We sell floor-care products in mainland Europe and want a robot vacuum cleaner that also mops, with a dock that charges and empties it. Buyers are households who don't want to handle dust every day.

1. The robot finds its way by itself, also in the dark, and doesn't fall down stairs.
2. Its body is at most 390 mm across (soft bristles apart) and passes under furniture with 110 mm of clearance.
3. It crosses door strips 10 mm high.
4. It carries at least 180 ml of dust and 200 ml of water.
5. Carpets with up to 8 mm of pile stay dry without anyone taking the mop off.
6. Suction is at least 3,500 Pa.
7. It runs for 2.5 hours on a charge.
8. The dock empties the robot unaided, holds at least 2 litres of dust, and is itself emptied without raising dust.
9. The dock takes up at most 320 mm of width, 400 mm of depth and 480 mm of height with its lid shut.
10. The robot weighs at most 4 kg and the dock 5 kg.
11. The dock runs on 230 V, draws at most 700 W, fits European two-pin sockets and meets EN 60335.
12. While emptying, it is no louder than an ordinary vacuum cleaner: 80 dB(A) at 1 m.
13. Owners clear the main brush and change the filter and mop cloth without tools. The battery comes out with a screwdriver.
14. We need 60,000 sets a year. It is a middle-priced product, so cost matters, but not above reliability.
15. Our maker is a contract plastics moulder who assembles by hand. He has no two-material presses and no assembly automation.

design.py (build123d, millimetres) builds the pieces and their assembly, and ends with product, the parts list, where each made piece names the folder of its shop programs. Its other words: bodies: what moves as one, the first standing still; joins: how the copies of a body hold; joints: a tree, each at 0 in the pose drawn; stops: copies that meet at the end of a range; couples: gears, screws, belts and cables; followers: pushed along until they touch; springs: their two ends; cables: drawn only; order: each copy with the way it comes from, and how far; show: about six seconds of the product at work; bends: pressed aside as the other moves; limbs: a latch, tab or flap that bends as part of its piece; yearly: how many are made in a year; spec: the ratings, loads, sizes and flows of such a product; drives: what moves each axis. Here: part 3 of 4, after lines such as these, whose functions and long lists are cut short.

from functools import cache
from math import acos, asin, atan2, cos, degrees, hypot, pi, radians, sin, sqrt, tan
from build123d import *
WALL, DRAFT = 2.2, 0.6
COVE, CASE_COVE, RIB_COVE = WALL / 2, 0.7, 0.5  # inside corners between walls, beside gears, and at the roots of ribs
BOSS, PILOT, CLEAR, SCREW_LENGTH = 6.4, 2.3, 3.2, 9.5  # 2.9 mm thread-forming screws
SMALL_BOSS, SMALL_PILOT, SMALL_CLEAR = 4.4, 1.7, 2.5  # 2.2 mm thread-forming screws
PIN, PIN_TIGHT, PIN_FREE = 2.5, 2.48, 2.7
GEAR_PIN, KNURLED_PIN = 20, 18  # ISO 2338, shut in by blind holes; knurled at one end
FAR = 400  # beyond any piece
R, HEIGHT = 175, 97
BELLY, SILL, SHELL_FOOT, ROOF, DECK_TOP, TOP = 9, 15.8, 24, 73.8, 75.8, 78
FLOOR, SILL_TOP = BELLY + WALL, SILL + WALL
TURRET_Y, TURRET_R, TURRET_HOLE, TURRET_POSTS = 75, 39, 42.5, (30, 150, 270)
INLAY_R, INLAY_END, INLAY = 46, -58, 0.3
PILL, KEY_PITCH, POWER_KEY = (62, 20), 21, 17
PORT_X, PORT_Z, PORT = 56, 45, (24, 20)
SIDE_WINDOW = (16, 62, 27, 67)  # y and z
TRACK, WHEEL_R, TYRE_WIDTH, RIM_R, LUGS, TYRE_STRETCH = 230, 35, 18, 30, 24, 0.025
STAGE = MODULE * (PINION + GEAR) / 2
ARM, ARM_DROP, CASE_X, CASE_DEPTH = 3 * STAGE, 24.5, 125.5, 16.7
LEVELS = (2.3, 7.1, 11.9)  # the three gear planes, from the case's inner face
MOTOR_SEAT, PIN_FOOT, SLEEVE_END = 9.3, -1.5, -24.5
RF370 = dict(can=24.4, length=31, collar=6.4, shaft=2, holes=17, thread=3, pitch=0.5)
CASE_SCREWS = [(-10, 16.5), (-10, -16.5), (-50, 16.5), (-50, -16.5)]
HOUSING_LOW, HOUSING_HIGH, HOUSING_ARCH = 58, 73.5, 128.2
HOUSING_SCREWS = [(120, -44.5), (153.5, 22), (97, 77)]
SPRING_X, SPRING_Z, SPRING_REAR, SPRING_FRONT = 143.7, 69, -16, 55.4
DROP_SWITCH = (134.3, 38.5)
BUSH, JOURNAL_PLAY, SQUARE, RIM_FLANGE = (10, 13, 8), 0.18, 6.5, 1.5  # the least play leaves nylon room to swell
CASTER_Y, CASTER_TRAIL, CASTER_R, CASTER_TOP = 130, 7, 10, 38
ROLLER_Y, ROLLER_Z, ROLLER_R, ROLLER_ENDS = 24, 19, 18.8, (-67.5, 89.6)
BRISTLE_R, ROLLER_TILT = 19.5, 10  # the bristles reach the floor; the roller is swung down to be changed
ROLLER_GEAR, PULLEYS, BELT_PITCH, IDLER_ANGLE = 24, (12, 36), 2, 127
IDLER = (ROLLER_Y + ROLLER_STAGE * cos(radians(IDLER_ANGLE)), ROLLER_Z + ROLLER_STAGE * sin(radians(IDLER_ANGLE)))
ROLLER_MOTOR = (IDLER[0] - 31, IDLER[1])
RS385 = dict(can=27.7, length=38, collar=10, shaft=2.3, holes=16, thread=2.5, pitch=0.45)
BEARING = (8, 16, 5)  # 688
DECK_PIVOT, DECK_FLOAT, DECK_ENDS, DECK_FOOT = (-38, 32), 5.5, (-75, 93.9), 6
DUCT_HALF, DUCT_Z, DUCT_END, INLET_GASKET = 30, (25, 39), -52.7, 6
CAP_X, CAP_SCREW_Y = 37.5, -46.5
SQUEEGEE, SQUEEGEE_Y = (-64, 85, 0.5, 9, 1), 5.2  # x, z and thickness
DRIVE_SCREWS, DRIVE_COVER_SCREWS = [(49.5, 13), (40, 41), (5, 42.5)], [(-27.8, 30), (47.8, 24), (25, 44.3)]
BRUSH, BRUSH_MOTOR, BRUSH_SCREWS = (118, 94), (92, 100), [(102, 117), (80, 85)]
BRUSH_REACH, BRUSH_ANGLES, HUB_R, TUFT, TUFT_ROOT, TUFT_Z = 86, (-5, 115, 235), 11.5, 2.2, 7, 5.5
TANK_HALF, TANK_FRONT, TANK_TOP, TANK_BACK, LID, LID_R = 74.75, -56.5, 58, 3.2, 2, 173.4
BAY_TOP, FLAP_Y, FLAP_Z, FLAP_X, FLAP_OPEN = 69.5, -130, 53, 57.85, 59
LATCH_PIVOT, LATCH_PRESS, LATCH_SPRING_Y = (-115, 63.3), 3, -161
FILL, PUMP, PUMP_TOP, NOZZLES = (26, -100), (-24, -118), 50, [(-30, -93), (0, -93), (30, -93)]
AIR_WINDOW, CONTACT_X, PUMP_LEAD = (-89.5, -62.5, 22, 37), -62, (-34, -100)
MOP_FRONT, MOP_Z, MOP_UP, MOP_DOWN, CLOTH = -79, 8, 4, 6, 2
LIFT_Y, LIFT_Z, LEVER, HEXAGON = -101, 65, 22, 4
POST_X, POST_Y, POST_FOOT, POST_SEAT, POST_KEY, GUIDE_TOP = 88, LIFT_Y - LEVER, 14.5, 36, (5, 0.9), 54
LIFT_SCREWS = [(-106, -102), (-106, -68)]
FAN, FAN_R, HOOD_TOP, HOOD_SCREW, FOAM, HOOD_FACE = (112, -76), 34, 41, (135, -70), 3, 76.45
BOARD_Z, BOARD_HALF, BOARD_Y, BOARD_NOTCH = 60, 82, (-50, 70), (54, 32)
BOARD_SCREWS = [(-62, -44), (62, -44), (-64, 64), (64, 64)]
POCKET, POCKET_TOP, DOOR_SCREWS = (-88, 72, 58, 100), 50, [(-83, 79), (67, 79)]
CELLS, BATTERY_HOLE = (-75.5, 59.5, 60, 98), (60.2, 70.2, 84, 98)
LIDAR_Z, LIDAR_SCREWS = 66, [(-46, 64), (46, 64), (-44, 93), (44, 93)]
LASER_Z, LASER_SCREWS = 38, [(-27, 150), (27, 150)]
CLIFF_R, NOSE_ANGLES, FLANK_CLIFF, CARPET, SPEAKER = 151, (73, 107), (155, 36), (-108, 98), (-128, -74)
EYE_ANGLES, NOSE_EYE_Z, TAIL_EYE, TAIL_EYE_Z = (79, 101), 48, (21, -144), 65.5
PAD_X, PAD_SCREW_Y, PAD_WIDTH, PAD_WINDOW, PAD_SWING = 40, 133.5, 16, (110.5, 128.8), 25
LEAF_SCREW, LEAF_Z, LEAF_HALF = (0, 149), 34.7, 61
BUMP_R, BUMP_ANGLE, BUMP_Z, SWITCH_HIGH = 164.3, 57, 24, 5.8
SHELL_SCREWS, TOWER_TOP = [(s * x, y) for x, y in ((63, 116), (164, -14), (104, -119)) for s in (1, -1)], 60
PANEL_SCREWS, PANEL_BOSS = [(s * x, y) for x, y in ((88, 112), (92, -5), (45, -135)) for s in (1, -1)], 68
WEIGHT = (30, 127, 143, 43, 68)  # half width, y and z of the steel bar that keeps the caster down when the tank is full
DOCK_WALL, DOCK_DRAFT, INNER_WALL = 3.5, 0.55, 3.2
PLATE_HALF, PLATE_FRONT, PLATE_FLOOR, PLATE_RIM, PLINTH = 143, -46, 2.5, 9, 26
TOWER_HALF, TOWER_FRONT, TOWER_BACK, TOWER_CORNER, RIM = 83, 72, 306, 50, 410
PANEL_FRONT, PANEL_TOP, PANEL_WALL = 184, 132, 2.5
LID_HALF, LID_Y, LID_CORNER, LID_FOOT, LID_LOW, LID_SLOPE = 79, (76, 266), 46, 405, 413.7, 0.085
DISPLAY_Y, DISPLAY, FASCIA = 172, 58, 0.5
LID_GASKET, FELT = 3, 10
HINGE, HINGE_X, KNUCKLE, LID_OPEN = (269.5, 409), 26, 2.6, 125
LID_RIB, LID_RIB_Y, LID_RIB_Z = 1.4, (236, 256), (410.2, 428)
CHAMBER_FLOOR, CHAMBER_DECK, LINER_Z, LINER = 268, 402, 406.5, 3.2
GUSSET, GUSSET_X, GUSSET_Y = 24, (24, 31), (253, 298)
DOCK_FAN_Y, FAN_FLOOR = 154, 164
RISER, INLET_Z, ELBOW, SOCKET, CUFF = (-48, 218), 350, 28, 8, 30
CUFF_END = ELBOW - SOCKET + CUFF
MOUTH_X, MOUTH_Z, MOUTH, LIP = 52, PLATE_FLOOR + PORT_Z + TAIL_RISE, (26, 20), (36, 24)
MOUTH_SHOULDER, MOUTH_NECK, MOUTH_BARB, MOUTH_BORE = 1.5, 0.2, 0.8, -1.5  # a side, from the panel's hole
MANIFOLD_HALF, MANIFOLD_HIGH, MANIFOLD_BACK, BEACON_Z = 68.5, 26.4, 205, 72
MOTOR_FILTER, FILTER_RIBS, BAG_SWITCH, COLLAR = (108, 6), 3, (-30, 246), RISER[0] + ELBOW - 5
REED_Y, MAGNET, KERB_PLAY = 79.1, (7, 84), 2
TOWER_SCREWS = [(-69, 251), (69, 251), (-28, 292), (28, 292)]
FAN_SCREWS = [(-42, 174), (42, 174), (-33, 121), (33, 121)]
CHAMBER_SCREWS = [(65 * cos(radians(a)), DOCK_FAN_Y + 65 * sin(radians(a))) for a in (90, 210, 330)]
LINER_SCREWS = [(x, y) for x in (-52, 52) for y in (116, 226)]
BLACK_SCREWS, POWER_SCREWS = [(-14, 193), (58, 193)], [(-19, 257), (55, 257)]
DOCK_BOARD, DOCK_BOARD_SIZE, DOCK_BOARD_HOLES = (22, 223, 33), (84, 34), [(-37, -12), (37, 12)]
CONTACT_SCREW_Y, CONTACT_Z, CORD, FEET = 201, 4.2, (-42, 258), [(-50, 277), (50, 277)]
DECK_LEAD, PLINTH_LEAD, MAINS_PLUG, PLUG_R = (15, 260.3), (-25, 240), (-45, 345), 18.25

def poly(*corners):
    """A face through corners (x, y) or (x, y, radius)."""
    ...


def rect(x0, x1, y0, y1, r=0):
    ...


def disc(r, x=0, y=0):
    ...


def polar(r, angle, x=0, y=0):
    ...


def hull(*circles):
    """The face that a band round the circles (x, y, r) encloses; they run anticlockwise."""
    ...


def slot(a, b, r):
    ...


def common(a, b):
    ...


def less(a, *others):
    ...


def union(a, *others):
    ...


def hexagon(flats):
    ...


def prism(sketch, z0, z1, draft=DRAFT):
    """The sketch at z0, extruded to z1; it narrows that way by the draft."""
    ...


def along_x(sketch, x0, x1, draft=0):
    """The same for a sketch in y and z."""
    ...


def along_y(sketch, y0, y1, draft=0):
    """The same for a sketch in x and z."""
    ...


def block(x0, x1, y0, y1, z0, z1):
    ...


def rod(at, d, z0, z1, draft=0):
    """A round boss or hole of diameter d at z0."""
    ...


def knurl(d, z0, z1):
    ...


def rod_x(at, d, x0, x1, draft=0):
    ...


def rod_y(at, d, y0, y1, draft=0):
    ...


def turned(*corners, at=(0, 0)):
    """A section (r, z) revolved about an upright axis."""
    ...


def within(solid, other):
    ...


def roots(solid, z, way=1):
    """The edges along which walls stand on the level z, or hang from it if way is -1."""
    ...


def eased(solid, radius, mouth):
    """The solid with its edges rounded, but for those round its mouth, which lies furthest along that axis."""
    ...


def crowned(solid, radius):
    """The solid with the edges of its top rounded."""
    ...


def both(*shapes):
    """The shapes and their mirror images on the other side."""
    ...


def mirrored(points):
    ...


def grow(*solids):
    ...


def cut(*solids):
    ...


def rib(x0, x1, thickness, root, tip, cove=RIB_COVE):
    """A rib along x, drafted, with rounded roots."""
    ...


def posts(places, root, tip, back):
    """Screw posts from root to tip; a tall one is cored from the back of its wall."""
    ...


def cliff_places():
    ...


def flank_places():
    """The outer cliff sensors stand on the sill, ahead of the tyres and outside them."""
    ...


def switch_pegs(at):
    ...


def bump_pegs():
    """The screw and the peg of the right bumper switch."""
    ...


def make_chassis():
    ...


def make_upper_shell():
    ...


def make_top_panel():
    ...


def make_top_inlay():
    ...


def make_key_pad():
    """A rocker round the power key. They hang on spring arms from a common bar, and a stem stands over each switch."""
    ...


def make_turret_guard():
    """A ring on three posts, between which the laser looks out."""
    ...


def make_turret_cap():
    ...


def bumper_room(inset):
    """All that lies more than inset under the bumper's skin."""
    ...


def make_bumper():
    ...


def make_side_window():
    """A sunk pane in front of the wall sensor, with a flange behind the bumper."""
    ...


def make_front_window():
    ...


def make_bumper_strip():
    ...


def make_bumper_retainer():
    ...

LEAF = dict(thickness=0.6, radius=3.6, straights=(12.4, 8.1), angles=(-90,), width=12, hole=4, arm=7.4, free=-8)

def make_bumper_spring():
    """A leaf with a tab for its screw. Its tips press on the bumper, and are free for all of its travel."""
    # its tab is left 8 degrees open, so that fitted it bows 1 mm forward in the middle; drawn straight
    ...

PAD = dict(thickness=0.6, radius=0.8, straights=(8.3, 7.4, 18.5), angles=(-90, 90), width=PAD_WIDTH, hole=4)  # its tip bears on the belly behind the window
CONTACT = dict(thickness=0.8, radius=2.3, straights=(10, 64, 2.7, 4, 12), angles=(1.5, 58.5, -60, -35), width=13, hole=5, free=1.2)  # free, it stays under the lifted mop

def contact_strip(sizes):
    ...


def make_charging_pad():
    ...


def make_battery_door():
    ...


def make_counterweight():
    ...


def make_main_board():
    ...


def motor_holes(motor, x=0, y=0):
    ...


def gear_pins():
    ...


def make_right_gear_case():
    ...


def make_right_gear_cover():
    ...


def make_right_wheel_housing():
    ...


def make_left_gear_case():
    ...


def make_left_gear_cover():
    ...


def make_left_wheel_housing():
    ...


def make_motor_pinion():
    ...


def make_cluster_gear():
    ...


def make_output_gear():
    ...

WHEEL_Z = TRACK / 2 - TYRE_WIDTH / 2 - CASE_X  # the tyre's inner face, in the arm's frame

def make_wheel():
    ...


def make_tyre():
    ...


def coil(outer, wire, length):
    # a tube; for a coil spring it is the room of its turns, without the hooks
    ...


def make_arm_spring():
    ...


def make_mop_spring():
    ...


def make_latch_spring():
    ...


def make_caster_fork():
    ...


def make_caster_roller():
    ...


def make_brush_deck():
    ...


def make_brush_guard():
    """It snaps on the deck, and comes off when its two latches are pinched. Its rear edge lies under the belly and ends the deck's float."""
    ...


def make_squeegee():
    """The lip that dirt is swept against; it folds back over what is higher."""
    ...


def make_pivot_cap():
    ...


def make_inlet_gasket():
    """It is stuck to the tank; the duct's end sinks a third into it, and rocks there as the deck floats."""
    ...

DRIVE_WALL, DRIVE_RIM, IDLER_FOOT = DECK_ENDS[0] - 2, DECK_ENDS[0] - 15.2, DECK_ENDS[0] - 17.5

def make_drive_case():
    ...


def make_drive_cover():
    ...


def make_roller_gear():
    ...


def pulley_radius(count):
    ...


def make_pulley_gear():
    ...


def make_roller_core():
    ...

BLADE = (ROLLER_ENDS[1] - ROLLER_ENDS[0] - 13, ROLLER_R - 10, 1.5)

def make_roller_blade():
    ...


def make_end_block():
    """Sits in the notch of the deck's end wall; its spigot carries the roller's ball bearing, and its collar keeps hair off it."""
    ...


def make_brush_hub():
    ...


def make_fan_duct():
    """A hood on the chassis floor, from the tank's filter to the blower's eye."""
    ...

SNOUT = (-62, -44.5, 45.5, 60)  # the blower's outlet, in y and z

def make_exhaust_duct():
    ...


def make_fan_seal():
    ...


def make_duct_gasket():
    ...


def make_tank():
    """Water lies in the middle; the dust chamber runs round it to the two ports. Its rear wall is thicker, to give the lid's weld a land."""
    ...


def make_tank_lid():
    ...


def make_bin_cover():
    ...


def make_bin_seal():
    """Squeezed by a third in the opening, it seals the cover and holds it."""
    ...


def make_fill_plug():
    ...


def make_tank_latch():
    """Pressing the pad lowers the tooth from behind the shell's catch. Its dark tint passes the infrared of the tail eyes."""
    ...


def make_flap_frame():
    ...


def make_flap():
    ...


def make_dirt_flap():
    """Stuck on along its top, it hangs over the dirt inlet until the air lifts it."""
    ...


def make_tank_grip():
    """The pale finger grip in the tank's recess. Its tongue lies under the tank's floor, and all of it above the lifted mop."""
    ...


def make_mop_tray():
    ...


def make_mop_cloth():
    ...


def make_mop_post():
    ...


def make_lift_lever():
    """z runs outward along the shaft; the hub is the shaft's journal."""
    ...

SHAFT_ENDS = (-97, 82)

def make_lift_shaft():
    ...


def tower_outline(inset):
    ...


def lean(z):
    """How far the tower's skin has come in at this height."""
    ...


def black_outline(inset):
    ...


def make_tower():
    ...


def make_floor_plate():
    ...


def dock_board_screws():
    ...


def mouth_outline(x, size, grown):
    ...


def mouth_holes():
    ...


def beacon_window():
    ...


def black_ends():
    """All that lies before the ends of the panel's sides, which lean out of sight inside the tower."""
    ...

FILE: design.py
@cache
def make_black_panel():
    with BuildPart() as panel:
        grow(*within(prism(black_outline(0), PANEL_TOP, PLINTH, DOCK_DRAFT), black_ends()))
        ledge = prism(rect(-24, 68, 180, 197.6, 2), PLINTH, PLINTH + WALL, 0)
        cut(prism(black_outline(PANEL_WALL), PANEL_TOP, PLINTH, DOCK_DRAFT).cut(ledge))
        fillet(roots(panel.part, PLINTH + WALL), COVE)
        cut(*mouth_holes(), beacon_window())
        posts(BLACK_SCREWS, PLINTH + WALL, PLINTH + 7.5, PLINTH)
    return panel.part


def panel_back(z):
    return PANEL_FRONT + PANEL_WALL + lean(z) - lean(PANEL_TOP)


def manifold_body(inset):
    """A cross duct behind both mouths, which sweeps up to the riser; z counts from the mouths' middle."""
    i, (x, y), half, high = inset, RISER, MANIFOLD_HALF - inset, MANIFOLD_HIGH / 2 - inset
    front, side, back, round_ = PANEL_FRONT, 2 * x + MANIFOLD_HALF - i, y + x + MANIFOLD_HALF - i, MANIFOLD_HALF + x - 0.8 - i
    plan = poly((half, front), (half - 0.3, MANIFOLD_BACK - i, 12 - i), (side, MANIFOLD_BACK - i, 3 + i), (side - 0.4, back, round_), (0.6 - half, back, round_), (-half, front))
    section = poly((front, -high), (back + 0.3, 0.6 - high, 18 - i), (back + 0.3, high - 0.6), (front, high))
    return within(prism(plan, -MANIFOLD_HIGH, MANIFOLD_HIGH, 0), along_x(section, -FAR, FAR))[0]


def manifold_room():
    return eased(manifold_body(WALL), COVE, -Axis.Y)


def manifold_socket():
    """The riser's socket, and the way into it."""
    foot = MANIFOLD_HIGH / 2
    bore = turned((0, foot - 4), (15.9, foot - 4), (16, foot), (18.03, foot), (18.12, foot + SOCKET), (0, foot + SOCKET), at=RISER)
    return rod(RISER, 39.8, foot - 2, foot + SOCKET, DRAFT), bore


@cache
def make_manifold():
    """Its open face is cemented to the back of the black panel."""
    with BuildPart() as manifold:
        socket, bore = manifold_socket()
        grow(manifold_body(0), socket)
        cut(manifold_room(), bore, along_x(poly((0, -20), (panel_back(MOUTH_Z - 20), -20), (panel_back(MOUTH_Z + 20), 20), (0, 20)), -FAR, FAR))
    return manifold.part


@cache
def make_dock_contact():
    return contact_strip(CONTACT)


def dock_board_outline():
    w, h = DOCK_BOARD_SIZE
    return rect(-w / 2, w / 2, -h / 2, h / 2, 2)


@cache
def make_dock_board():
    with BuildPart() as board:
        extrude(dock_board_outline(), amount=1.6, dir=(0, 0, 1))
        cut(*(rod(p, CLEAR, 0, 1.6) for p in DOCK_BOARD_HOLES))
    return board.part


def mitred(bend, cuff, spout):
    """The legs of the elbow, cut at 45 degrees: the one with the cuff along z, and the other along x."""
    upright, level = (within(turned(*bend, *end), along_y(poly((-FAR, -FAR), (FAR, FAR), (-FAR, FAR)), -30, 30))[0] for end in (cuff, spout))
    return [upright, level.mirror(Plane((0, 0, 0), z_dir=(1, 0, -1)))]


def elbow_bores():
    seat = ELBOW - SOCKET
    cuff = [(17.4, seat), (17.65, CUFF_END - 1.5), (18.3, CUFF_END), (0, CUFF_END)]
    return mitred([(0, -17), (15.7, -17), (16.05, seat)], cuff, [(17.7, seat), (17.78, ELBOW - 0.8), (18.15, ELBOW), (0, ELBOW)])


@cache
def make_elbow():
    """Its long cuff is stretched over the riser: it stays on against the fan's suction, and is twisted off to clear a clog or to free the chamber."""
    with BuildPart() as elbow:
        grow(*mitred([(0, -19), (18, -19), (18, 18.2), (20, 18.6)], *([(20, end), (0, end)] for end in (CUFF_END, ELBOW))))
        cut(*elbow_bores())
    return elbow.part


RISER_FOOT = MOUTH_Z + MANIFOLD_HIGH / 2
RISER_TUBE = dict(d=36, wall=2, length=INLET_Z - ELBOW + SOCKET - RISER_FOOT)


@cache
def make_riser():
    return coil(RISER_TUBE["d"], RISER_TUBE["wall"], RISER_TUBE["length"])


@cache
def make_riser_sleeve():
    """Stretched over the riser, it seals the hole in the chamber's floor."""
    with BuildPart() as sleeve:
        low, high = CHAMBER_FLOOR - 5, CHAMBER_FLOOR + INNER_WALL
        grow(turned((17.6, low), (19.5, low), (19.45, high - 1), (19, high), (17.65, high)))
    return sleeve.part


def mouth_funnel(neck, lip):
    """From the face of the black panel to the lip round the tank's port; their outlines are grown by neck and lip."""
    stations = [(panel_back(MOUTH_Z) - PANEL_WALL, MOUTH_X, MOUTH, neck), (PANEL_FRONT, MOUTH_X, MOUTH, neck + 0.05), (PANEL_FRONT - 10, PORT_X, LIP, lip), (150, PORT_X, LIP, lip + 0.3)]
    return loft([Plane.XZ.offset(-y) * mouth_outline(*outline) for y, *outline in stations], ruled=True, mode=Mode.PRIVATE).solids()[0]


@cache
def make_suction_mouth():
    """A soft funnel whose lip follows the robot's rim, with 6 mm to spare on each side of the port. Turned over, it fits the other side."""
    with BuildPart() as mouth:
        back, outline = panel_back(MOUTH_Z), lambda grown: mouth_outline(MOUTH_X, MOUTH, grown)
        face, land, tip = back - PANEL_WALL, back + 0.6, back + 2.6
        grow(mouth_funnel(MOUTH_SHOULDER, 1.8))
        # it is buttoned into the panel like a grommet, between its shoulder and a barb with a lead-in
        grow(along_y(outline(MOUTH_NECK), face, back), along_y(outline(MOUTH_BARB), back, land), along_y(outline(MOUTH_BARB), land, tip, 30))
        cut(mouth_funnel(MOUTH_BORE, 0), along_y(outline(MOUTH_BORE), face, tip, DRAFT), rod((0, 0), 2 * R + 2, -30, 30))
    return mouth.part


@cache
def make_fan_housing():
    with BuildPart() as housing:
        at, wall = (0, DOCK_FAN_Y), INNER_WALL
        grow(turned((0, FAN_FLOOR), (58.8, FAN_FLOOR, 4), (60, CHAMBER_FLOOR), (60 - wall, CHAMBER_FLOOR), (58.8 - wall, FAN_FLOOR + wall, 1.5), (18, FAN_FLOOR + wall), (17.9, 174), (16.1, 174), (16, FAN_FLOOR + wall), (0, FAN_FLOOR + wall), at=at))
        for p in CHAMBER_SCREWS:
            grow(prism(less(slot(p, at, 5), disc(59, *at)), CHAMBER_FLOOR, CHAMBER_FLOOR - wall, 0))
        posts(CHAMBER_SCREWS, CHAMBER_FLOOR - wall, CHAMBER_FLOOR - 9, CHAMBER_FLOOR)
        cut(*(prism(slot(polar(25, a, *at), polar(38, a, *at), 3.6), FAN_FLOOR, FAN_FLOOR + wall, 0) for a in range(0, 360, 30)))
        cut(*(rod(p, CLEAR, FAN_FLOOR, FAN_FLOOR + wall) for p in FAN_SCREWS))
    return housing.part


@cache
def make_lower_fan_cup():
    with BuildPart() as cup:
        foot = FAN_FLOOR + INNER_WALL
        grow(turned((0, foot), (16, foot), (16.1, 176), (12, 176), (12, 171), (0, 171)))
    return cup.part


@cache
def make_upper_fan_cup():
    with BuildPart() as cup:
        grow(turned((24, 263), (52.6, 263), (52.7, 252), (56.7, 252), (56.85, CHAMBER_FLOOR, 1), (26.6, CHAMBER_FLOOR), (26.2, CHAMBER_FLOOR + 1), (24, CHAMBER_FLOOR + 1)))  # the bead seals round the screen
    return cup.part


def chamber_outline(grown):
    return rect(-71.5 - grown, 71.5 + grown, 86 - grown, 252 + grown, 33.5 + grown)


def connector_outline(grown):
    x, y = DECK_LEAD
    return rect(x - 6 - grown, x + 6 + grown, y - 2.4 - grown, y + 2.4 + grown)


def motor_filter_outline():
    return disc(MOTOR_FILTER[0] / 2 + 0.5)


@cache
def make_motor_filter():
    """Open foam under the bag, which keeps out of the fan what a torn bag lets by."""
    with BuildPart() as pad:
        extrude(motor_filter_outline(), amount=MOTOR_FILTER[1], dir=(0, 0, 1))
    return pad.part


def deck_gusset(x):
    """It carries the deck under the hinge, where the open lid bears."""
    y0, y1 = GUSSET_Y
    side = poly((y0, CHAMBER_DECK), (y0, CHAMBER_DECK - GUSSET), (y1 - 0.2, CHAMBER_DECK - 2), (y1, CHAMBER_DECK))
    return within(along_x(side, x - 2, x + 2), Pos(x, 0) * Rot(0, 0, 90) * rib(0, FAR, 1.8, CHAMBER_DECK, CHAMBER_DECK - GUSSET - 1))[0]


def hinge_lug(x0, x1, foot):
    y, z = HINGE
    side = poly((y - 3.4, foot), (y + 3.4, foot), (y + 3.1, z + 3.2, 3.1), (y - 3.1, z + 3.2, 3.1))
    return within(along_x(side, x0 - 1, x1 + 1), prism(rect(x0, x1, 0, FAR), foot, RIM + 10))[0]


@cache
def make_bag_chamber():
    """Its flange is the deck that shows behind the lid, and on which the open lid rests."""
    with BuildPart() as chamber:
        wall = INNER_WALL
        top, floor = CHAMBER_DECK + 2.4, CHAMBER_FLOOR + wall
        grow(prism(tower_outline(DOCK_WALL + 0.35), CHAMBER_DECK, top, 0), eased(prism(chamber_outline(wall), CHAMBER_DECK, CHAMBER_FLOOR), 1.5 * wall, Axis.Z))
        fillet(roots(chamber.part, CHAMBER_DECK, -1), COVE)
        cut(eased(prism(chamber_outline(0), top, floor), wall / 2, Axis.Z))
        # screen over the fan, ribs and ring of the motor filter, the holes of the riser and the leads, and the hinge
        for x in range(-18, 19, 6):
            reach = sqrt(22.5**2 - x**2) - 2
            cut(prism(slot((x, DOCK_FAN_Y - reach), (x, DOCK_FAN_Y + reach), 1.8), CHAMBER_FLOOR, floor, 0))
        r, bed = MOTOR_FILTER[0] / 2, floor + FILTER_RIBS + MOTOR_FILTER[1]
        grow(turned((r - 0.1, floor), (r + 1.9, floor), (r + 1.8, bed), (r, bed), at=(0, DOCK_FAN_Y)))
        fillet(roots(chamber.part, floor), COVE)
        grow(*(Pos(0, DOCK_FAN_Y) * Rot(0, 0, a) * rib(26, r + 1, 1.6, floor, floor + FILTER_RIBS) for a in range(0, 360, 45)))
        cut(rod(RISER, 38.3, CHAMBER_FLOOR, floor), rod(BAG_SWITCH, 2.6, CHAMBER_FLOOR, floor), *(rod(p, CLEAR, CHAMBER_FLOOR, floor) for p in CHAMBER_SCREWS))  # the lead is potted in its hole
        cut(prism(connector_outline(0.1), CHAMBER_DECK, top, 0))
        grow(*both(hinge_lug(HINGE_X - 6, HINGE_X - KNUCKLE - 0.3, top), hinge_lug(HINGE_X + KNUCKLE + 0.3, HINGE_X + 6, top)))
        cut(*both(rod_x(HINGE, PIN_TIGHT, HINGE_X - 7, HINGE_X + 7)))
        grow(*both(*map(deck_gusset, GUSSET_X)))
    return chamber.part


LID_PLANE = Plane((0, 80, LID_LOW), x_dir=(1, 0, 0), z_dir=(0, -LID_SLOPE, 1))
DISPLAY_AT = (0, DISPLAY_Y - 80)


def lid_outline(inset):
    return rect(inset - LID_HALF, LID_HALF - inset, LID_Y[0] + inset, LID_Y[1] - inset, LID_CORNER - inset)


def lid_body(inset):
    return prism(lid_outline(inset), LID_FOOT, 440, 10).cut(LID_PLANE * block(-200, 200, -100, 300, -inset, 60)).solids()[0]


def lid_rib(x):
    """It ties the rear wall to the top behind a knuckle, for the lid's load at its open stop."""
    (head, toe), (foot, top) = LID_RIB_Y, LID_RIB_Z
    blade = prism(rect(x - LID_RIB / 2, x + LID_RIB / 2, head, LID_Y[1]), top, foot)
    return within(blade.cut(along_x(poly((head, top), (head, foot), (toe, foot)), 0, LID_HALF)), lid_body(1))[0]


@cache
def make_dock_lid():
    with BuildPart() as lid:
        grow(lid_body(0))
        fillet(lid.faces().sort_by(Axis.Z)[-1].edges(), 2)
        y, z = HINGE  # knuckles
        knuckle = union(disc(3.3, y, z), rect(y - 6, y, z - 3.3, z + 3.3))
        grow(*both(*within(along_x(knuckle, HINGE_X - 3, HINGE_X + 3), prism(rect(HINGE_X - KNUCKLE, HINGE_X + KNUCKLE, 0, FAR), LID_FOOT, 420))))
        cut(eased(lid_body(2.4), 1.2, -Axis.Z), rod((0, DISPLAY_Y), DISPLAY + 0.6, LID_FOOT, 440), *both(rod_x(HINGE, PIN_FREE, HINGE_X - 3, HINGE_X + 3)))
        grow(*both(*(lid_rib(HINGE_X + s * KNUCKLE) for s in (1, -1))))
        for p in LINER_SCREWS:
            under = LID_LOW + LID_SLOPE * (p[1] - 80) - 2.4
            grow(rod(p, SMALL_BOSS + 0.3, under + 0.4, LINER_Z + 2, DRAFT))
            cut(rod(p, SMALL_PILOT, LINER_Z + 2, min(under, LINER_Z + 14)))
    return lid.part


def fascia_outline():
    front, back = -0.1, 180.5
    return less(poly((-75.4, front, 42), (75.4, front, 42), (72.6, back, 40), (-72.6, back, 40)), disc(DISPLAY / 2, *DISPLAY_AT))


@cache
def make_lid_fascia():
    with BuildPart() as fascia:
        extrude(fascia_outline(), amount=FASCIA, dir=(0, 0, 1))
    return fascia.part


@cache
def make_lid_liner():
    with BuildPart() as liner:
        grow(prism(lid_outline(3.6), LINER_Z, LINER_Z + LINER, 0))
        grow(*(block(-44, 44, y - 0.7, y + 0.7, LINER_Z + LINER, LINER_Z + 6) for y in (126, 216)))
        cut(*(rod(p, SMALL_BOSS + 1, LINER_Z + 2, LINER_Z + LINER) for p in LINER_SCREWS))
        cut(*(rod(p, SMALL_CLEAR, LINER_Z, LINER_Z + 2) for p in LINER_SCREWS), prism(rect(DECK_LEAD[0] - 7, DECK_LEAD[0] + 7, 256.2, 270), LINER_Z, LINER_Z + LINER, 0))
        cut(rod(MAGNET, 6.2, LINER_Z + 1.4, LINER_Z + LINER))
    return liner.part


def lid_gasket_outline():
    return less(chamber_outline(3.6), chamber_outline(0.2))


@cache
def make_lid_gasket():
    with BuildPart() as gasket:
        extrude(lid_gasket_outline(), amount=LID_GASKET, dir=(0, 0, 1))
    return gasket.part


def acoustic_pad_outline():
    return rect(124, 194, 172, 252, 4)


@cache
def make_acoustic_pad():
    with BuildPart() as pad:
        extrude(acoustic_pad_outline(), amount=FELT, dir=(0, 0, 1))
    return pad.part

# ================================================================ bought parts: little but their outsides is drawn
def bought(*solids, minus=()):
    """The outside of a bought part."""
    with BuildPart() as part:
        grow(*solids)
        if minus:
            cut(*minus)
    return part.part


@cache
def pan_screw(d, length, head, height):
    """A pan head with a cross recess; the origin is under the head."""
    point = 0.8 * d if length > 5 else 0.12 * d
    body = turned((0, -length), (d / 2 - 0.5 * point, -length), (d / 2, -length + point), (d / 2, 0), (head / 2, 0), (head / 2, 0.55 * height), (head / 3, height), (0, height))
    arm, width = head / 4, head / 14
    return bought(body, minus=[block(-arm, arm, -width, width, height / 2, height), block(-width, width, -arm, arm, height / 2, height)])


@cache
def pin(length):
    return bought(turned((0, 0), (1, 0), (PIN / 2, 0.25), (PIN / 2, length - 0.25), (1, length), (0, length)))


@cache
def knurled_pin(length):
    return bought(pin(length), knurl(PIN, length - 2.4, length - 0.3))


def ring(outer, inner, z0, z1, at=(0, 0)):
    return bought(rod(at, outer, z0, z1), minus=[rod(at, inner, z0, z1)])


def motor_case(motor):
    """A can motor with two tapped holes; its face is at z = 0."""
    d, length = motor["can"], motor["length"]
    holes = [rod(p, motor["thread"], 0, -3.5) for p in motor_holes(motor)]
    room = [rod((0, 0), motor["shaft"] + 0.4, -length + 3, 2), rod((0, 0), d - 9, -5, -length + 3)]
    return bought(crowned(rod((0, 0), d, 0, -length), 1), rod((0, 0), motor["collar"], 0, 1.8), rod((0, 0), d - 4, -length, -length - 2), minus=room + holes)


def motor_rotor(motor, reach):
    return bought(rod((0, 0), motor["shaft"], -6, reach), knurl(motor["shaft"], reach - 4, reach - 0.3), rod((0, 0), motor["can"] - 9.4, -5.2, 3.2 - motor["length"]))


def wheel_motor_case():
    return bought(motor_case(RF370), rod((0, 0), 22, -33, -37))


def belt():
    band = lambda grown: hull((*ROLLER_MOTOR, pulley_radius(PULLEYS[0]) + grown), (*IDLER, pulley_radius(PULLEYS[1]) + grown))
    return bought(prism(less(band(0.8), band(0.02)), DRIVE_RIM + 1.2, DRIVE_RIM + 7.2, 0))


def motor_pulley():
    r, bore = pulley_radius(PULLEYS[0]), RS385["shaft"] / 2 - 0.005
    return bought(turned((bore, 0), (5, 0), (5, 0.6), (r, 0.6), (r, 7.2), (5, 7.2), (5, 7.8), (bore, 7.8)))


def bristle_row():
    left, right = ROLLER_ENDS
    tuft = common(less(disc(BRISTLE_R), disc(10)), rect(0, 25, -0.75, 0.75))
    return bought(Pos(0, 0, left + 10) * Rot(0, 0, -25) * Solid.extrude_linear_with_rotation(tuft, (0, 0, 0), (0, 0, right - left - 13), 50))


def brush_tuft():
    """A bundle of bristles that droops to the floor and spreads."""
    stations = [*((x, TUFT_Z, TUFT + 0.08, TUFT + 0.08) for x in (TUFT_ROOT, HUB_R + 1.5)), (46, 2.6, 3.2, 2), (66, 1.3, 4.2, 2), (BRUSH_REACH, 0.9, 5.4, 2)]
    sections = [Wire(Edge.make_ellipse(w / 2, h / 2, Plane((x, 0, z), x_dir=(0, 1, 0), z_dir=(1, 0, 0)))) for x, z, w, h in stations]
    return bought(Solid.make_loft(sections, ruled=True))


def brush_gearmotor():
    top = SILL_TOP + 14
    ears = [prism(slot(p, BRUSH_MOTOR, 4), SILL_TOP, SILL_TOP + 2, 0) for p in BRUSH_SCREWS]
    body = [prism(slot(BRUSH, BRUSH_MOTOR, 13.5), SILL_TOP, top, 0), rod(BRUSH_MOTOR, 24.4, top, top + 20), rod(BRUSH, 12, SILL_TOP, 13)]
    return bought(*body, *ears, minus=[rod(BRUSH, 7.2, 13, 24), *(rod(p, CLEAR, SILL_TOP, top) for p in BRUSH_SCREWS)])


def brush_output():
    return bought(rod((0, 0), 7, 12, 23.8), block(-2.5, 2.5, -2.5, 2.5, 7, 12), minus=[rod((0, 0), SMALL_PILOT, 7, 14)])


def lidar_base():
    at = (0, TURRET_Y)
    ears = [prism(slot(p, at, 4.5), LIDAR_Z, LIDAR_Z + 2, 0) for p in LIDAR_SCREWS]
    body = [prism(hull((*at, 37), (0, 114, 12)), 54, LIDAR_Z + 2, 0), rod((0, 114), 20, 42, 54)]
    return bought(*body, *ears, minus=[rod(at, 30.2, 60, 70), *(rod(p, CLEAR, LIDAR_Z, 70) for p in LIDAR_SCREWS)])


def lidar_rotor():
    lenses = [rod_y((x, 83.6), 7, 26, 36) for x in (-10, 10)]
    return bought(turned((0, 60.2), (15, 60.2), (15, 69), (32, 69), (32, 92, 2), (0, 92)), minus=lenses)


def laser_sensor():
    ears = prism(slot(*LASER_SCREWS, 4), LASER_Z, LASER_Z + 2, 0)
    lenses = [rod_y((x, LASER_Z + 10), 7, 162.5, 165) for x in (-15, 0, 15)]
    return bought(block(-22, 22, 150, 164, LASER_Z, LASER_Z + 19), ears, minus=[*lenses, *(rod(p, CLEAR, LASER_Z, 50) for p in LASER_SCREWS)])


def wall_sensor():
    y0, y1, z0, z1 = SIDE_WINDOW
    return bought(*within(block(155, 175, y0 + 12, y1 - 18, z0 + 8, z1 - 8), bumper_room(6.4)))


def nose_eye():
    """It looks ahead, through the front window."""
    return bought(*within(block(-5, 5, 164.5, R, NOSE_EYE_Z - 6, NOSE_EYE_Z + 6), bumper_room(3.6)))


def tail_eye():
    """It hangs under the roof and looks back, through the latch."""
    return bought(block(-5, 5, -4, 4, TAIL_EYE_Z, ROOF), minus=[rod_y((x, TAIL_EYE_Z + 3), 3.2, -4, -3) for x in (-2.2, 2.2)])


def cliff_sensor():
    return bought(block(-7.05, 7.05, -3.55, 3.55, FLOOR, FLOOR + 11), minus=[rod((x, 0), 3.4, FLOOR, FLOOR + 1) for x in (-3, 3)])


def microswitch():
    """It lies flat, its plunger toward +y."""
    return bought(block(-6.4, 6.4, -2.5, 3.4, 0, SWITCH_HIGH), block(-3.6, -2.4, 3.4, 4.1, 1.5, 4.3), minus=[rod(p, 2.1, 0, 6) for p in switch_pegs((0, 0))])


def switch_lever(pressed=0):
    """Its tip trips the switch when pressed by 2.2, and meets the case at 5.3."""
    way = [(-6.4, 3.4), (-5.8, 3.4), (-3.6, 4.1), (10.7, 8.7 - pressed)]
    return bought(prism(poly(*way, *((x, y + 0.3) for x, y in way[::-1])), 1.6, 4.2, 0))


def key_switch():
    return bought(block(-3, 3, -3, 3, 0, 3.5), rod((0, 0), 3.5, 3.5, 5))


def battery():
    return bought(along_x(rect(*CELLS[2:], FLOOR + 0.3, POCKET_TOP - 0.3, 9), *CELLS[:2]), block(CELLS[1], 69, 85.5, 96.5, 19, 27))  # its socket lies behind the door


def blower_case():
    y0, y1, z0, z1 = SNOUT
    foot = HOOD_TOP + FOAM - 1
    body = [rod(FAN, 2 * FAN_R, foot, 61.5), rod(FAN, 42, 61.5, ROOF - FOAM + 1), rod(FAN, 26.8, foot, HOOD_TOP - 2), along_x(rect(y0, y1, z0, z1, 1), FAN[0], 151)]
    air = [rod(FAN, 2 * FAN_R - 3.6, foot + 1.8, 59.7), rod(FAN, 24, HOOD_TOP - 2, foot + 2), block(FAN[0], 151, y0 + 1.3, y1 - 1.3, z0 + 1.3, z1 - 1.3), rod(FAN, 20.2, 59, 68)]
    return bought(*body, minus=air)


def impeller(radius, eye, height, count):
    """A shrouded disc's back plate at z = 0, with swept blades under it."""
    blades = [Rot(0, 0, k * 360 / count) * prism(slot((eye, 0), polar(radius - 1, 38), 0.6), 0, -height, 0) for k in range(count)]
    return [rod((0, 0), 2 * radius, 0, 1.4), *blades]


def blower_rotor():
    return bought(*(Pos(0, 0, 57.8) * s for s in impeller(26, 11, 11, 9)), rod((0, 0), 20, 59.2, 67.8))


def lift_gearmotor():
    low, high = LIFT_Z - 6, LIFT_Z + 6
    ears = [prism(slot(p, (-94, p[1]), 4), low, low + 2, 0) for p in LIFT_SCREWS]
    body = [block(-100, -88, LIFT_Y - 9, LIFT_Y + 11, low, high), along_y(rect(-100, -88, low, high - 2, 3), LIFT_Y + 11, LIFT_Y + 42)]
    return bought(*body, *ears, minus=[rod_x((LIFT_Y, LIFT_Z), 8.2, -98.2, -88), *(rod(p, CLEAR, low, high) for p in LIFT_SCREWS)])


def lift_output():
    return bought(rod((0, 0), 8, -98, -86), minus=[prism(Rot(0, 0, 30) * hexagon(HEXAGON), SHAFT_ENDS[0], -86, 0)])


def dust_filter():
    y0, y1, z0, z1 = AIR_WINDOW
    pleats = [block(60, 66, y - 0.7, y + 0.7, 23, 53) for y in range(-118, -62, 3)]
    spigot = along_x(rect(y0 - 0.3, y1 + 0.3, z0 - 0.3, z1 + 0.3, 2.3), 72, 74.2)
    frame = along_y(poly((62, SILL_TOP + 2), (72.1, SILL_TOP + 2, COVE + 0.2), (72.1, 56), (62, 56)), -121, y1 + 1.5)
    return bought(frame, spigot, minus=pleats)


def nozzle_pipe():
    floor, y = SILL_TOP + 2, NOZZLES[0][1]
    nozzles = [rod(p, 2.5, SILL_TOP - 1, floor + 2) for p in NOZZLES]
    return bought(rod_x((y, floor + 2.1), 4, -33, 33), rod_y((PUMP[0], floor + 2.1), 3, y, y - 7), *nozzles)


def flap_spring():
    legs = [along_x(slot((-1.3, -0.6), (0.8, -12), 0.2), -2.6, -2.2), along_x(slot((0.2, 1.55), (2.4, 4.4), 0.2), 2.2, 2.6)]
    return bought(rod_x((0, 0), 3.6, -2.6, 2.6), *legs, minus=[rod_x((0, 0), 2.8, -3, 3)])


def dock_fan_case():
    body = turned((0, 171), (12, 171), (12, 176), (35, 176, 4), (35, 230), (53, 230), (53, 263), (0, 263))
    air = turned((0, 180), (16.2, 180), (16.2, 232), (51, 232), (51, 261), (19, 261), (19, 263), (0, 263))
    return bought(body, minus=[air, *(rod(polar(43, a), 10, 229, 233) for a in range(0, 360, 45))])


def dock_fan_rotor():
    return bought(*(Pos(0, 0, 243) * Rot(180, 0, 0) * s for s in impeller(45, 17, 15, 9)), rod((0, 0), 32, 180.2, 231), rod((0, 0), 10, 231, 243))


def dust_bag():
    """Its collar is pushed over the end of the elbow, and the collar's card presses the bag switch."""
    y = RISER[1]
    outline = lambda i: less(rect(-69.5 + i, 63.5 - i, 88 + i, 250 - i, 32 - i), rect(-FAR, COLLAR + i, y - 22 - i, FAR))
    floor, top = CHAMBER_FLOOR + INNER_WALL + FILTER_RIBS + MOTOR_FILTER[1], CHAMBER_DECK
    bag = prism(outline(0), floor, top, 0).cut(prism(outline(1), floor + 1, top - 1, 0))
    card = block(COLLAR, COLLAR + 2, y - 22, 250, INLET_Z - 26, INLET_Z + 26)
    return bought(bag, card, rod_x((y, INLET_Z), 43.5, COLLAR, COLLAR + 4), minus=[rod_x((y, INLET_Z), 39, COLLAR - 1, COLLAR + 5)])


def deck_connector():
    top = CHAMBER_DECK + 2.4
    return bought(prism(connector_outline(0), CHAMBER_DECK, top + 1, 0), prism(connector_outline(1.5), CHAMBER_DECK, CHAMBER_DECK - 7, 0))


def power_unit():
    (x0, y), (x1, _) = POWER_SCREWS
    return bought(block(x0 + 5, x1 - 5, y - 16, y + 22, PLINTH, PLINTH + 34), prism(slot(*POWER_SCREWS, 4.5), PLINTH, PLINTH + 2, 0), minus=[rod(p, CLEAR, PLINTH, 30) for p in POWER_SCREWS])


def mains_plug():
    """A contour plug to CEE 7/17. It lies on its side, the cord at the origin and the pins, 4.8 thick and 19 apart, toward +y."""
    body = Pos(0, 0, PLUG_R) * Rot(-90, 0, 0) * turned((0, 0), (4, 0), (5, 12), (PLUG_R, 24), (PLUG_R, 42), (0, 42))  # without its notches
    return bought(body, *(rod_y((x, PLUG_R), 4.8, 42, 61) for x in (-9.5, 9.5)))


def display():
    return bought(rod(DISPLAY_AT, DISPLAY - 0.2, -2.4, 0.5), rod(DISPLAY_AT, DISPLAY + 8, -7, -2.4))


# ================================================================ places
ROBOT = Pos(0, 0, PLATE_FLOOR)
SIDE = Location(Plane.YZ)  # x forward, y up, z to the right
FLIP = Rot(180, 0, 0)
ARM_RIGHT, ARM_LEFT = ROBOT * SIDE * Pos(ARM, WHEEL_R, CASE_X), ROBOT * SIDE * Pos(ARM, WHEEL_R, -CASE_X)
ARMS = [ARM_RIGHT, ARM_LEFT * FLIP]
DRIVE = ROBOT * SIDE
ROLLER = DRIVE * Pos(ROLLER_Y, ROLLER_Z) * Rot(0, 0, IDLER_ANGLE)
FLAPS = [ROBOT * Pos(x, FLAP_Y, FLAP_Z) for x in (FLAP_X, -FLAP_X)]
LIFT = DRIVE * Pos(LIFT_Y, LIFT_Z)
LID_TOP = Location(LID_PLANE)
TURNED_OVER = Pos(0, 0, SWITCH_HIGH) * Rot(0, 180, 0)
# the arm's horn meets the lever 9 degrees before the end of the drop
DROP_SWITCHES = [ROBOT * Pos(s * DROP_SWITCH[0], DROP_SWITCH[1], HOUSING_LOW) * turn for s, turn in ((1, Location()), (-1, TURNED_OVER))]
# the bumper holds these levers 1 mm down; it trips them 1.2 further on, and stops 1 mm before they meet their cases
BUMP_SWITCHES = [ROBOT * Rot(0, 0, s * (BUMP_ANGLE - 90)) * Pos(0, BUMP_R, BUMP_Z) * turn for s, turn in ((1, Location()), (-1, TURNED_OVER))]
BAG_SWITCH_PLACE = Pos(BAG_SWITCH[0], chamber_outline(0).bounding_box().max.Y, CHAMBER_DECK) * Rot(90 - DRAFT, 0, 0) * Pos(0, INLET_Z - CHAMBER_DECK) * Rot(0, 0, -90)
TANK_WALL = ROBOT * Pos(0, TANK_FRONT, TANK_TOP) * Rot(90 - DRAFT, 0, 0) * Pos(0, -TANK_TOP)  # the tank's front face, z into the tank


def down(places, z, frame=ROBOT):
    """Screws that are driven from above."""
    return [frame * Pos(*p, z) for p in places]


def up(places, z, frame=ROBOT):
    return [frame * Pos(*p, z) * FLIP for p in places]


if __name__ == "__main__":
    screw, small_screw, motor_screw = pan_screw(2.9, SCREW_LENGTH, 5.5, 2.4), pan_screw(2.2, 6.5, 4.2, 1.8), pan_screw(3, 5, 5.6, 2.4)
    bush, switch, tuft, bristles = ring(BUSH[1], BUSH[0], 0, BUSH[2]), microswitch(), brush_tuft(), bristle_row()
    wheel_motor, wheel_rotor, cliff, button, torsion = wheel_motor_case(), motor_rotor(RF370, 7.1), cliff_sensor(), key_switch(), flap_spring()
    foot = bought(turned((0, 0), (5, 0), (4.2, -3), (0, -3)))
    lever, bump_lever, receiver, transceiver = switch_lever(), switch_lever(1), nose_eye(), tail_eye()
    assembly = Compound(children=[
        Location() * make_floor_plate(),  # Floor plate-1
        Location() * make_tower(),  # Tower-1
        Location() * make_black_panel(),  # Black panel-1
        Location() * make_fan_housing(),  # Fan housing-1
        Location() * make_bag_chamber(),  # Bag chamber-1
        Location() * make_dock_lid(),  # Dock lid-1
        Location() * make_lid_liner(),  # Lid liner-1
        LID_TOP * make_lid_fascia(),  # Lid fascia-1
        Pos(0, 0, LINER_Z - LID_GASKET) * make_lid_gasket(),  # Lid gasket-1
        LID_TOP * display(),  # Display-1
        *[SIDE * Pos(*HINGE) * turn * Pos(0, 0, HINGE_X - 6) * knurled_pin(12) for turn in (Location(), FLIP)],  # Hinge pin
        Pos(0, DOCK_FAN_Y) * make_lower_fan_cup(),  # Lower fan cup-1
        Pos(0, DOCK_FAN_Y) * make_upper_fan_cup(),  # Upper fan cup-1
        Pos(0, DOCK_FAN_Y) * dock_fan_case(),  # Dock fan-1
        Pos(0, DOCK_FAN_Y) * dock_fan_rotor(),  # Dock fan rotor-1
        Location() * dust_bag(),  # Dust bag-1
        BAG_SWITCH_PLACE * switch,  # Bag switch-1
        BAG_SWITCH_PLACE * switch_lever(BAG_SWITCH[0] + 8.9 - COLLAR),  # Bag switch lever-1
        Pos(0, DOCK_FAN_Y, CHAMBER_FLOOR + INNER_WALL + FILTER_RIBS) * make_motor_filter(),  # Motor filter-1
        Pos(0, 0, MOUTH_Z) * make_manifold(),  # Manifold-1
        Pos(*RISER, INLET_Z) * FLIP * make_elbow(),  # Elbow-1
        Pos(*RISER, RISER_FOOT) * make_riser(),  # Riser-1
        Pos(*RISER) * make_riser_sleeve(),  # Riser sleeve-1
        *[Pos(0, 0, MOUTH_Z) * Rot(0, turn, 0) * make_suction_mouth() for turn in (0, 180)],  # Suction mouth
        *[Pos(s * (TOWER_HALF - DOCK_WALL - lean(0)), 0) * Rot(0, s * DOCK_DRAFT, 0) * SIDE * Pos(0, 0, -FELT * (s + 1) / 2) * make_acoustic_pad() for s in (1, -1)],  # Acoustic pad
        *[Pos(x, CONTACT_SCREW_Y + CONTACT["hole"], CONTACT_Z - CONTACT["thickness"]) * Rot(0, 0, 180) * make_dock_contact() for x in (PAD_X, -PAD_X)],  # Dock contact
        Pos(*DOCK_BOARD) * make_dock_board(),  # Dock board-1
        Location() * power_unit(),  # Power unit-1
        Pos(*CORD) * bought(turned((1.7, 18), (5.4, 18), (6.4, PLINTH - INNER_WALL - 0.1), (5.9, PLINTH - INNER_WALL - 0.1), (5.9, PLINTH), (7.5, PLINTH), (7.5, PLINTH + 3), (1.7, PLINTH + 3))),  # Cord clamp-1
        Pos(*MAINS_PLUG) * Rot(0, 0, 90) * mains_plug(),  # Mains plug-1
        Pos(0, panel_back(BEACON_Z), BEACON_Z) * Rot(DOCK_DRAFT, 0, 0) * bought(block(-15, 15, 0, 8, -6, 6)),  # Beacon-1
        Pos(0, REED_Y, CHAMBER_DECK) * bought(block(-10, 10, -2.5, 2.5, -5, 0)),  # Lid switch-1
        Pos(*MAGNET, LINER_Z + 1.4) * bought(rod((0, 0), 6, 0, 3)),  # Lid magnet-1
        Location() * deck_connector(),  # Deck connector-1
        *[Pos(*p, 3) * foot for p in FEET],  # Foot
        *[p * screw for p in up(mirrored([(PAD_X, CONTACT_SCREW_Y)]), CONTACT_Z - CONTACT["thickness"], Location())],  # Contact screw
        *[p * screw for p in down(POWER_SCREWS, PLINTH + 2, Location()) + down(dock_board_screws(), DOCK_BOARD[2] + 1.6, Location())],  # Plinth screw
        *[p * screw for p in up(TOWER_SCREWS + BLACK_SCREWS, PLINTH - INNER_WALL, Location())],  # Tower screw
        *[p * screw for p in down(FAN_SCREWS, FAN_FLOOR + INNER_WALL, Location())],  # Fan housing screw
        *[p * screw for p in down(CHAMBER_SCREWS, CHAMBER_FLOOR + INNER_WALL, Location())],  # Chamber screw
        *[p * small_screw for p in up(LINER_SCREWS, LINER_Z, Location())],  # Liner screw

        ROBOT * make_chassis(),  # Chassis-1
        ROBOT * make_upper_shell(),  # Upper shell-1
        ROBOT * make_top_panel(),  # Top panel-1
        ROBOT * Pos(0, 0, TOP - INLAY) * make_top_inlay(),  # Top inlay-1
        ROBOT * make_key_pad(),  # Key pad-1
        ROBOT * Pos(0, TURRET_Y) * make_turret_guard(),  # Turret guard-1
        ROBOT * Pos(0, TURRET_Y) * make_turret_cap(),  # Turret cap-1
        ROBOT * make_bumper(),  # Bumper-1
        ROBOT * make_side_window(),  # Side window-1
        ROBOT * make_front_window(),  # Front window-1
        ROBOT * make_bumper_strip(),  # Bumper strip-1
        ROBOT * make_bumper_retainer(),  # Bumper retainer-1
        ROBOT * Pos(LEAF_SCREW[0], LEAF_SCREW[1] - LEAF["hole"], LEAF_Z) * make_bumper_spring(),  # Bumper spring-1
        ROBOT * make_battery_door(),  # Battery door-1
        ROBOT * battery(),  # Battery-1
        *[ROBOT * Pos(x, PAD_SCREW_Y + PAD["hole"], SILL_TOP) * Rot(0, 0, 180) * make_charging_pad() for x in (PAD_X, -PAD_X)],  # Charging pad
        ROBOT * Pos(0, 0, BOARD_Z) * make_main_board(),  # Main board-1
        *[ROBOT * Pos(k * KEY_PITCH, 0, BOARD_Z + 1.6) * button for k in (-1, 0, 1)],  # Key switch
        ROBOT * lidar_base(),  # Lidar-1
        ROBOT * Pos(0, TURRET_Y) * lidar_rotor(),  # Lidar rotor-1
        ROBOT * laser_sensor(),  # Laser sensor-1
        ROBOT * wall_sensor(),  # Wall sensor-1
        *[ROBOT * p * cliff for p in cliff_places() + flank_places()],  # Cliff sensor
        *[ROBOT * Rot(0, 0, a - 90) * receiver for a in EYE_ANGLES],  # Nose eye
        *[ROBOT * Pos(*p) * transceiver for p in mirrored([TAIL_EYE])],  # Tail eye
        ROBOT * bought(rod(CARPET, 15.9, FLOOR, FLOOR + 12)),  # Carpet sensor-1
        ROBOT * bought(rod(SPEAKER, 27.9, SILL_TOP, 23), minus=[rod(SPEAKER, 24, 22, 23)]),  # Speaker-1
        *[p * switch for p in BUMP_SWITCHES],  # Bumper switch
        *[p * bump_lever for p in BUMP_SWITCHES],  # Bumper switch lever
        *[p * pan_screw(2, 10, 3.8, 1.6) for p in down(mirrored(bump_pegs()[:1]), BUMP_Z + SWITCH_HIGH)],  # Switch screw
        *[p * switch for p in DROP_SWITCHES],  # Drop switch
        *[p * lever for p in DROP_SWITCHES],  # Drop switch lever
        DRIVE * Pos(sum(WEIGHT[1:3]) / 2, sum(WEIGHT[3:]) / 2) * make_counterweight(),  # Counterweight-1
        ROBOT * bought(block(CONTACT_X - 5.04, CONTACT_X + 5.04, -55.4, -51, TANK_TOP + LID, 66), *(rod_y((CONTACT_X + x, 61.2), 1.5, -55, TANK_FRONT) for x in (-2, 2))),  # Spring pins-1

        ROBOT * make_right_wheel_housing(),  # Right wheel housing-1
        ROBOT * make_left_wheel_housing(),  # Left wheel housing-1
        ARM_RIGHT * make_right_gear_case(),  # Right gear case-1
        ARM_LEFT * make_left_gear_case(),  # Left gear case-1
        ARM_RIGHT * make_right_gear_cover(),  # Right gear cover-1
        ARM_LEFT * make_left_gear_cover(),  # Left gear cover-1
        *[arm * Pos(0, 0, MOTOR_SEAT) * wheel_motor for arm in ARMS],  # Wheel motor
        *[arm * Pos(0, 0, MOTOR_SEAT) * wheel_rotor for arm in ARMS],  # Wheel motor rotor
        *[arm * Pos(0, 0, LEVELS[2]) * make_motor_pinion() for arm in ARMS],  # Motor pinion
        *[arm * Pos(-k * STAGE, 0, LEVELS[3 - k]) * make_cluster_gear() for arm in ARMS for k in (1, 2)],  # Cluster gear
        *[arm * Pos(-ARM, 0, LEVELS[0]) * make_output_gear() for arm in ARMS],  # Output gear
        *[arm * Pos(*p, PIN_FOOT) * pin(GEAR_PIN) for arm in ARMS for p in gear_pins()],  # Gear pin
        *[arm * Pos(-ARM, 0, 2 - BUSH[2]) * bush for arm in ARMS],  # Wheel bush
        *[arm * Pos(-ARM, 0, WHEEL_Z) * make_wheel() for arm in ARMS],  # Wheel
        *[arm * Pos(-ARM, 0, WHEEL_Z) * make_tyre() for arm in ARMS],  # Tyre
        *[ROBOT * Pos(x, SPRING_REAR, SPRING_Z) * Rot(-90, 0, 0) * make_arm_spring() for x in (SPRING_X, -SPRING_X)],  # Arm spring
        *[p * motor_screw for arm in ARMS for p in down(motor_holes(RF370), MOTOR_SEAT + 2, arm)],  # Wheel motor screw
        *[p * small_screw for arm in ARMS for p in down(CASE_SCREWS, CASE_DEPTH + 2, arm)],  # Gear cover screw
        *[p * screw for arm in ARMS for p in up([(-ARM, 0)], WHEEL_Z + 3.9, arm)],  # Wheel screw
        *[p * screw for p in down(mirrored(HOUSING_SCREWS), SILL_TOP + WALL)],  # Housing screw
        ROBOT * Pos(0, CASTER_Y) * make_caster_fork(),  # Caster fork-1
        DRIVE * Pos(CASTER_Y - CASTER_TRAIL, CASTER_R) * make_caster_roller(),  # Caster roller-1
        DRIVE * Pos(CASTER_Y - CASTER_TRAIL, CASTER_R, -KNURLED_PIN / 2) * knurled_pin(KNURLED_PIN),  # Caster pin-1
        ROBOT * Pos(0, CASTER_Y, CASTER_TOP + 0.3) * ring(9, CLEAR, 0, 0.8),  # Caster washer-1
        ROBOT * Pos(0, CASTER_Y, CASTER_TOP + 1.1) * screw,  # Caster screw-1

        ROBOT * make_brush_deck(),  # Brush deck-1
        ROBOT * make_brush_guard(),  # Brush guard-1
        ROBOT * Pos(0, SQUEEGEE_Y + SQUEEGEE[4]) * Rot(90, 0, 0) * make_squeegee(),  # Squeegee-1
        *[ROBOT * Pos(x, 0) * make_pivot_cap() for x in (CAP_X, -CAP_X)],  # Pivot cap
        DRIVE * make_drive_case(),  # Drive case-1
        DRIVE * make_drive_cover(),  # Drive cover-1
        DRIVE * make_end_block(),  # End block-1
        DRIVE * Pos(*ROLLER_MOTOR, DECK_ENDS[0]) * FLIP * motor_case(RS385),  # Roller motor-1
        DRIVE * Pos(*ROLLER_MOTOR, DECK_ENDS[0]) * FLIP * motor_rotor(RS385, 14.5),  # Roller motor rotor-1
        DRIVE * Pos(*ROLLER_MOTOR, DRIVE_RIM + 0.3) * motor_pulley(),  # Motor pulley-1
        DRIVE * belt(),  # Belt-1
        DRIVE * Pos(*IDLER, DRIVE_WALL - 0.3) * Rot(0, 0, IDLER_ANGLE) * FLIP * make_pulley_gear(),  # Pulley gear-1
        DRIVE * Pos(*IDLER, IDLER_FOOT) * pin(GEAR_PIN),  # Pulley pin-1
        ROLLER * Pos(0, 0, DRIVE_WALL - 0.3) * FLIP * make_roller_gear(),  # Roller gear-1
        ROLLER * Pos(0, 0, DRIVE_WALL) * bush,  # Roller bush-1
        ROLLER * make_roller_core(),  # Roller core-1
        ROLLER * Pos(0, 0, ROLLER_ENDS[1] - BEARING[2]) * ring(10.6, BEARING[0], 0, BEARING[2]),  # Bearing inner ring-1
        ROLLER * Pos(0, 0, ROLLER_ENDS[1] - BEARING[2]) * ring(BEARING[1], 11, 0, BEARING[2]),  # Bearing outer ring-1
        *[ROLLER * Rot(0, 0, a) * Pos(BLADE[2] / 2, 10, ROLLER_ENDS[0] + 10) * Rot(0, -90, 0) * make_roller_blade() for a in (0, 180)],  # Roller blade
        *[ROLLER * Rot(0, 0, a) * bristles for a in (0, 180)],  # Bristle row
        *[p * pan_screw(2.5, 5, 5, 2.1) for p in up(motor_holes(RS385, *ROLLER_MOTOR), DRIVE_WALL, DRIVE)],  # Roller motor screw
        *[p * small_screw for p in up(DRIVE_SCREWS, DRIVE_WALL, DRIVE)],  # Drive case screw
        *[p * small_screw for p in up(DRIVE_COVER_SCREWS, DRIVE_RIM - 1.8, DRIVE)],  # Drive cover screw
        *[p * screw for p in down(mirrored([(CAP_X, CAP_SCREW_Y)]), DECK_PIVOT[1] + 2.2)],  # Pivot screw
        ROBOT * brush_gearmotor(),  # Side brush motor-1
        ROBOT * Pos(*BRUSH) * Rot(0, 0, BRUSH_ANGLES[0]) * brush_output(),  # Side brush shaft-1
        ROBOT * Pos(*BRUSH) * Rot(0, 0, BRUSH_ANGLES[0]) * make_brush_hub(),  # Brush hub-1
        *[ROBOT * Pos(*BRUSH) * Rot(0, 0, a) * tuft for a in BRUSH_ANGLES],  # Bristle tuft
        ROBOT * Pos(*BRUSH, 5.4) * FLIP * small_screw,  # Brush screw-1

        ROBOT * make_fan_duct(),  # Fan duct-1
        ROBOT * make_exhaust_duct(),  # Exhaust duct-1
        ROBOT * Pos(HOOD_FACE, 0, SILL_TOP) * Rot(0, DRAFT, 0) * SIDE * Pos(0, -SILL_TOP, -FOAM) * make_duct_gasket(),  # Duct gasket-1
        *[ROBOT * Pos(*FAN, z) * make_fan_seal() for z in (HOOD_TOP, ROOF - FOAM)],  # Fan seal
        ROBOT * blower_case(),  # Blower-1
        ROBOT * Pos(*FAN) * blower_rotor(),  # Blower impeller-1
        ROBOT * Pos(*HOOD_SCREW, SILL) * FLIP * screw,  # Fan duct screw-1

        ROBOT * make_tank(),  # Tank-1
        ROBOT * make_tank_lid(),  # Tank lid-1
        ROBOT * make_bin_cover(),  # Bin cover-1
        ROBOT * Pos(0, 0, TANK_TOP + LID - FOAM) * make_bin_seal(),  # Bin seal-1
        TANK_WALL * Pos(0, 0, -INLET_GASKET) * make_inlet_gasket(),  # Inlet gasket-1
        TANK_WALL * Pos(0, 0, WALL) * make_dirt_flap(),  # Dirt flap-1
        ROBOT * make_tank_grip(),  # Tank grip-1
        ROBOT * Pos(*FILL) * make_fill_plug(),  # Fill plug-1
        ROBOT * make_tank_latch(),  # Tank latch-1
        DRIVE * Pos(*LATCH_PIVOT, -KNURLED_PIN / 2) * knurled_pin(KNURLED_PIN),  # Latch pin-1
        ROBOT * Pos(0, LATCH_SPRING_Y, TANK_TOP + LID) * make_latch_spring(),  # Latch spring-1
        *[p * make_flap_frame() for p in FLAPS],  # Flap frame
        *[p * make_flap() for p in FLAPS],  # Flap
        *[p * SIDE * Pos(0, 0, -KNURLED_PIN / 2) * knurled_pin(KNURLED_PIN) for p in FLAPS],  # Flap pin
        *[p * torsion for p in FLAPS],  # Flap spring
        ROBOT * dust_filter(),  # Filter-1
        ROBOT * bought(rod(PUMP, 14.9, SILL_TOP + 2, PUMP_TOP)),  # Pump-1
        ROBOT * nozzle_pipe(),  # Nozzle pipe-1
        ROBOT * bought(block(CONTACT_X - 4.5, CONTACT_X + 4.5, TANK_FRONT - 6, TANK_FRONT, TANK_TOP + LID, 62.4)),  # Tank contacts-1
        ROBOT * make_mop_tray(),  # Mop tray-1

        ROBOT * Pos(0, 0, MOP_Z - CLOTH) * make_mop_cloth(),  # Mop cloth-1
        *[ROBOT * Pos(x, POST_Y) * make_mop_post() for x in (POST_X, -POST_X)],  # Mop post
        *[ROBOT * Pos(x, POST_Y, POST_FOOT) * make_mop_spring() for x in (POST_X, -POST_X)],  # Mop spring
        *[LIFT * turn * Pos(0, 0, TANK_HALF + 0.5) * make_lift_lever() for turn in (Location(), FLIP)],  # Lift lever
        LIFT * make_lift_shaft(),  # Lift shaft-1
        ROBOT * lift_gearmotor(),  # Lift motor-1
        LIFT * lift_output(),  # Lift motor output-1
        *[p * screw for p in up(mirrored([(POST_X, POST_Y)]), POST_FOOT - 2)],  # Mop screw

        *[p * screw for p in down(BRUSH_SCREWS, SILL_TOP + 2) + down(LIFT_SCREWS, LIFT_Z - 4) + down(LASER_SCREWS, LASER_Z + 2)],  # Unit screw
        *[p * screw for p in down(mirrored([(PAD_X, PAD_SCREW_Y)]), SILL_TOP + PAD["thickness"])],  # Pad screw
        ROBOT * Pos(*LEAF_SCREW, LEAF_Z + LEAF["thickness"]) * small_screw,  # Spring screw-1
        *[p * screw for p in down(BOARD_SCREWS, BOARD_Z + 1.6)],  # Board screw
        *[p * screw for p in down(LIDAR_SCREWS, LIDAR_Z + 3.6)],  # Lidar screw
        *[p * screw for p in up(PANEL_SCREWS, PANEL_BOSS - 2)],  # Panel screw
        *[p * screw for p in up(SHELL_SCREWS, TOWER_TOP - WALL)],  # Shell screw
        *[p * screw for p in up(DOOR_SCREWS, 12)],  # Door screw
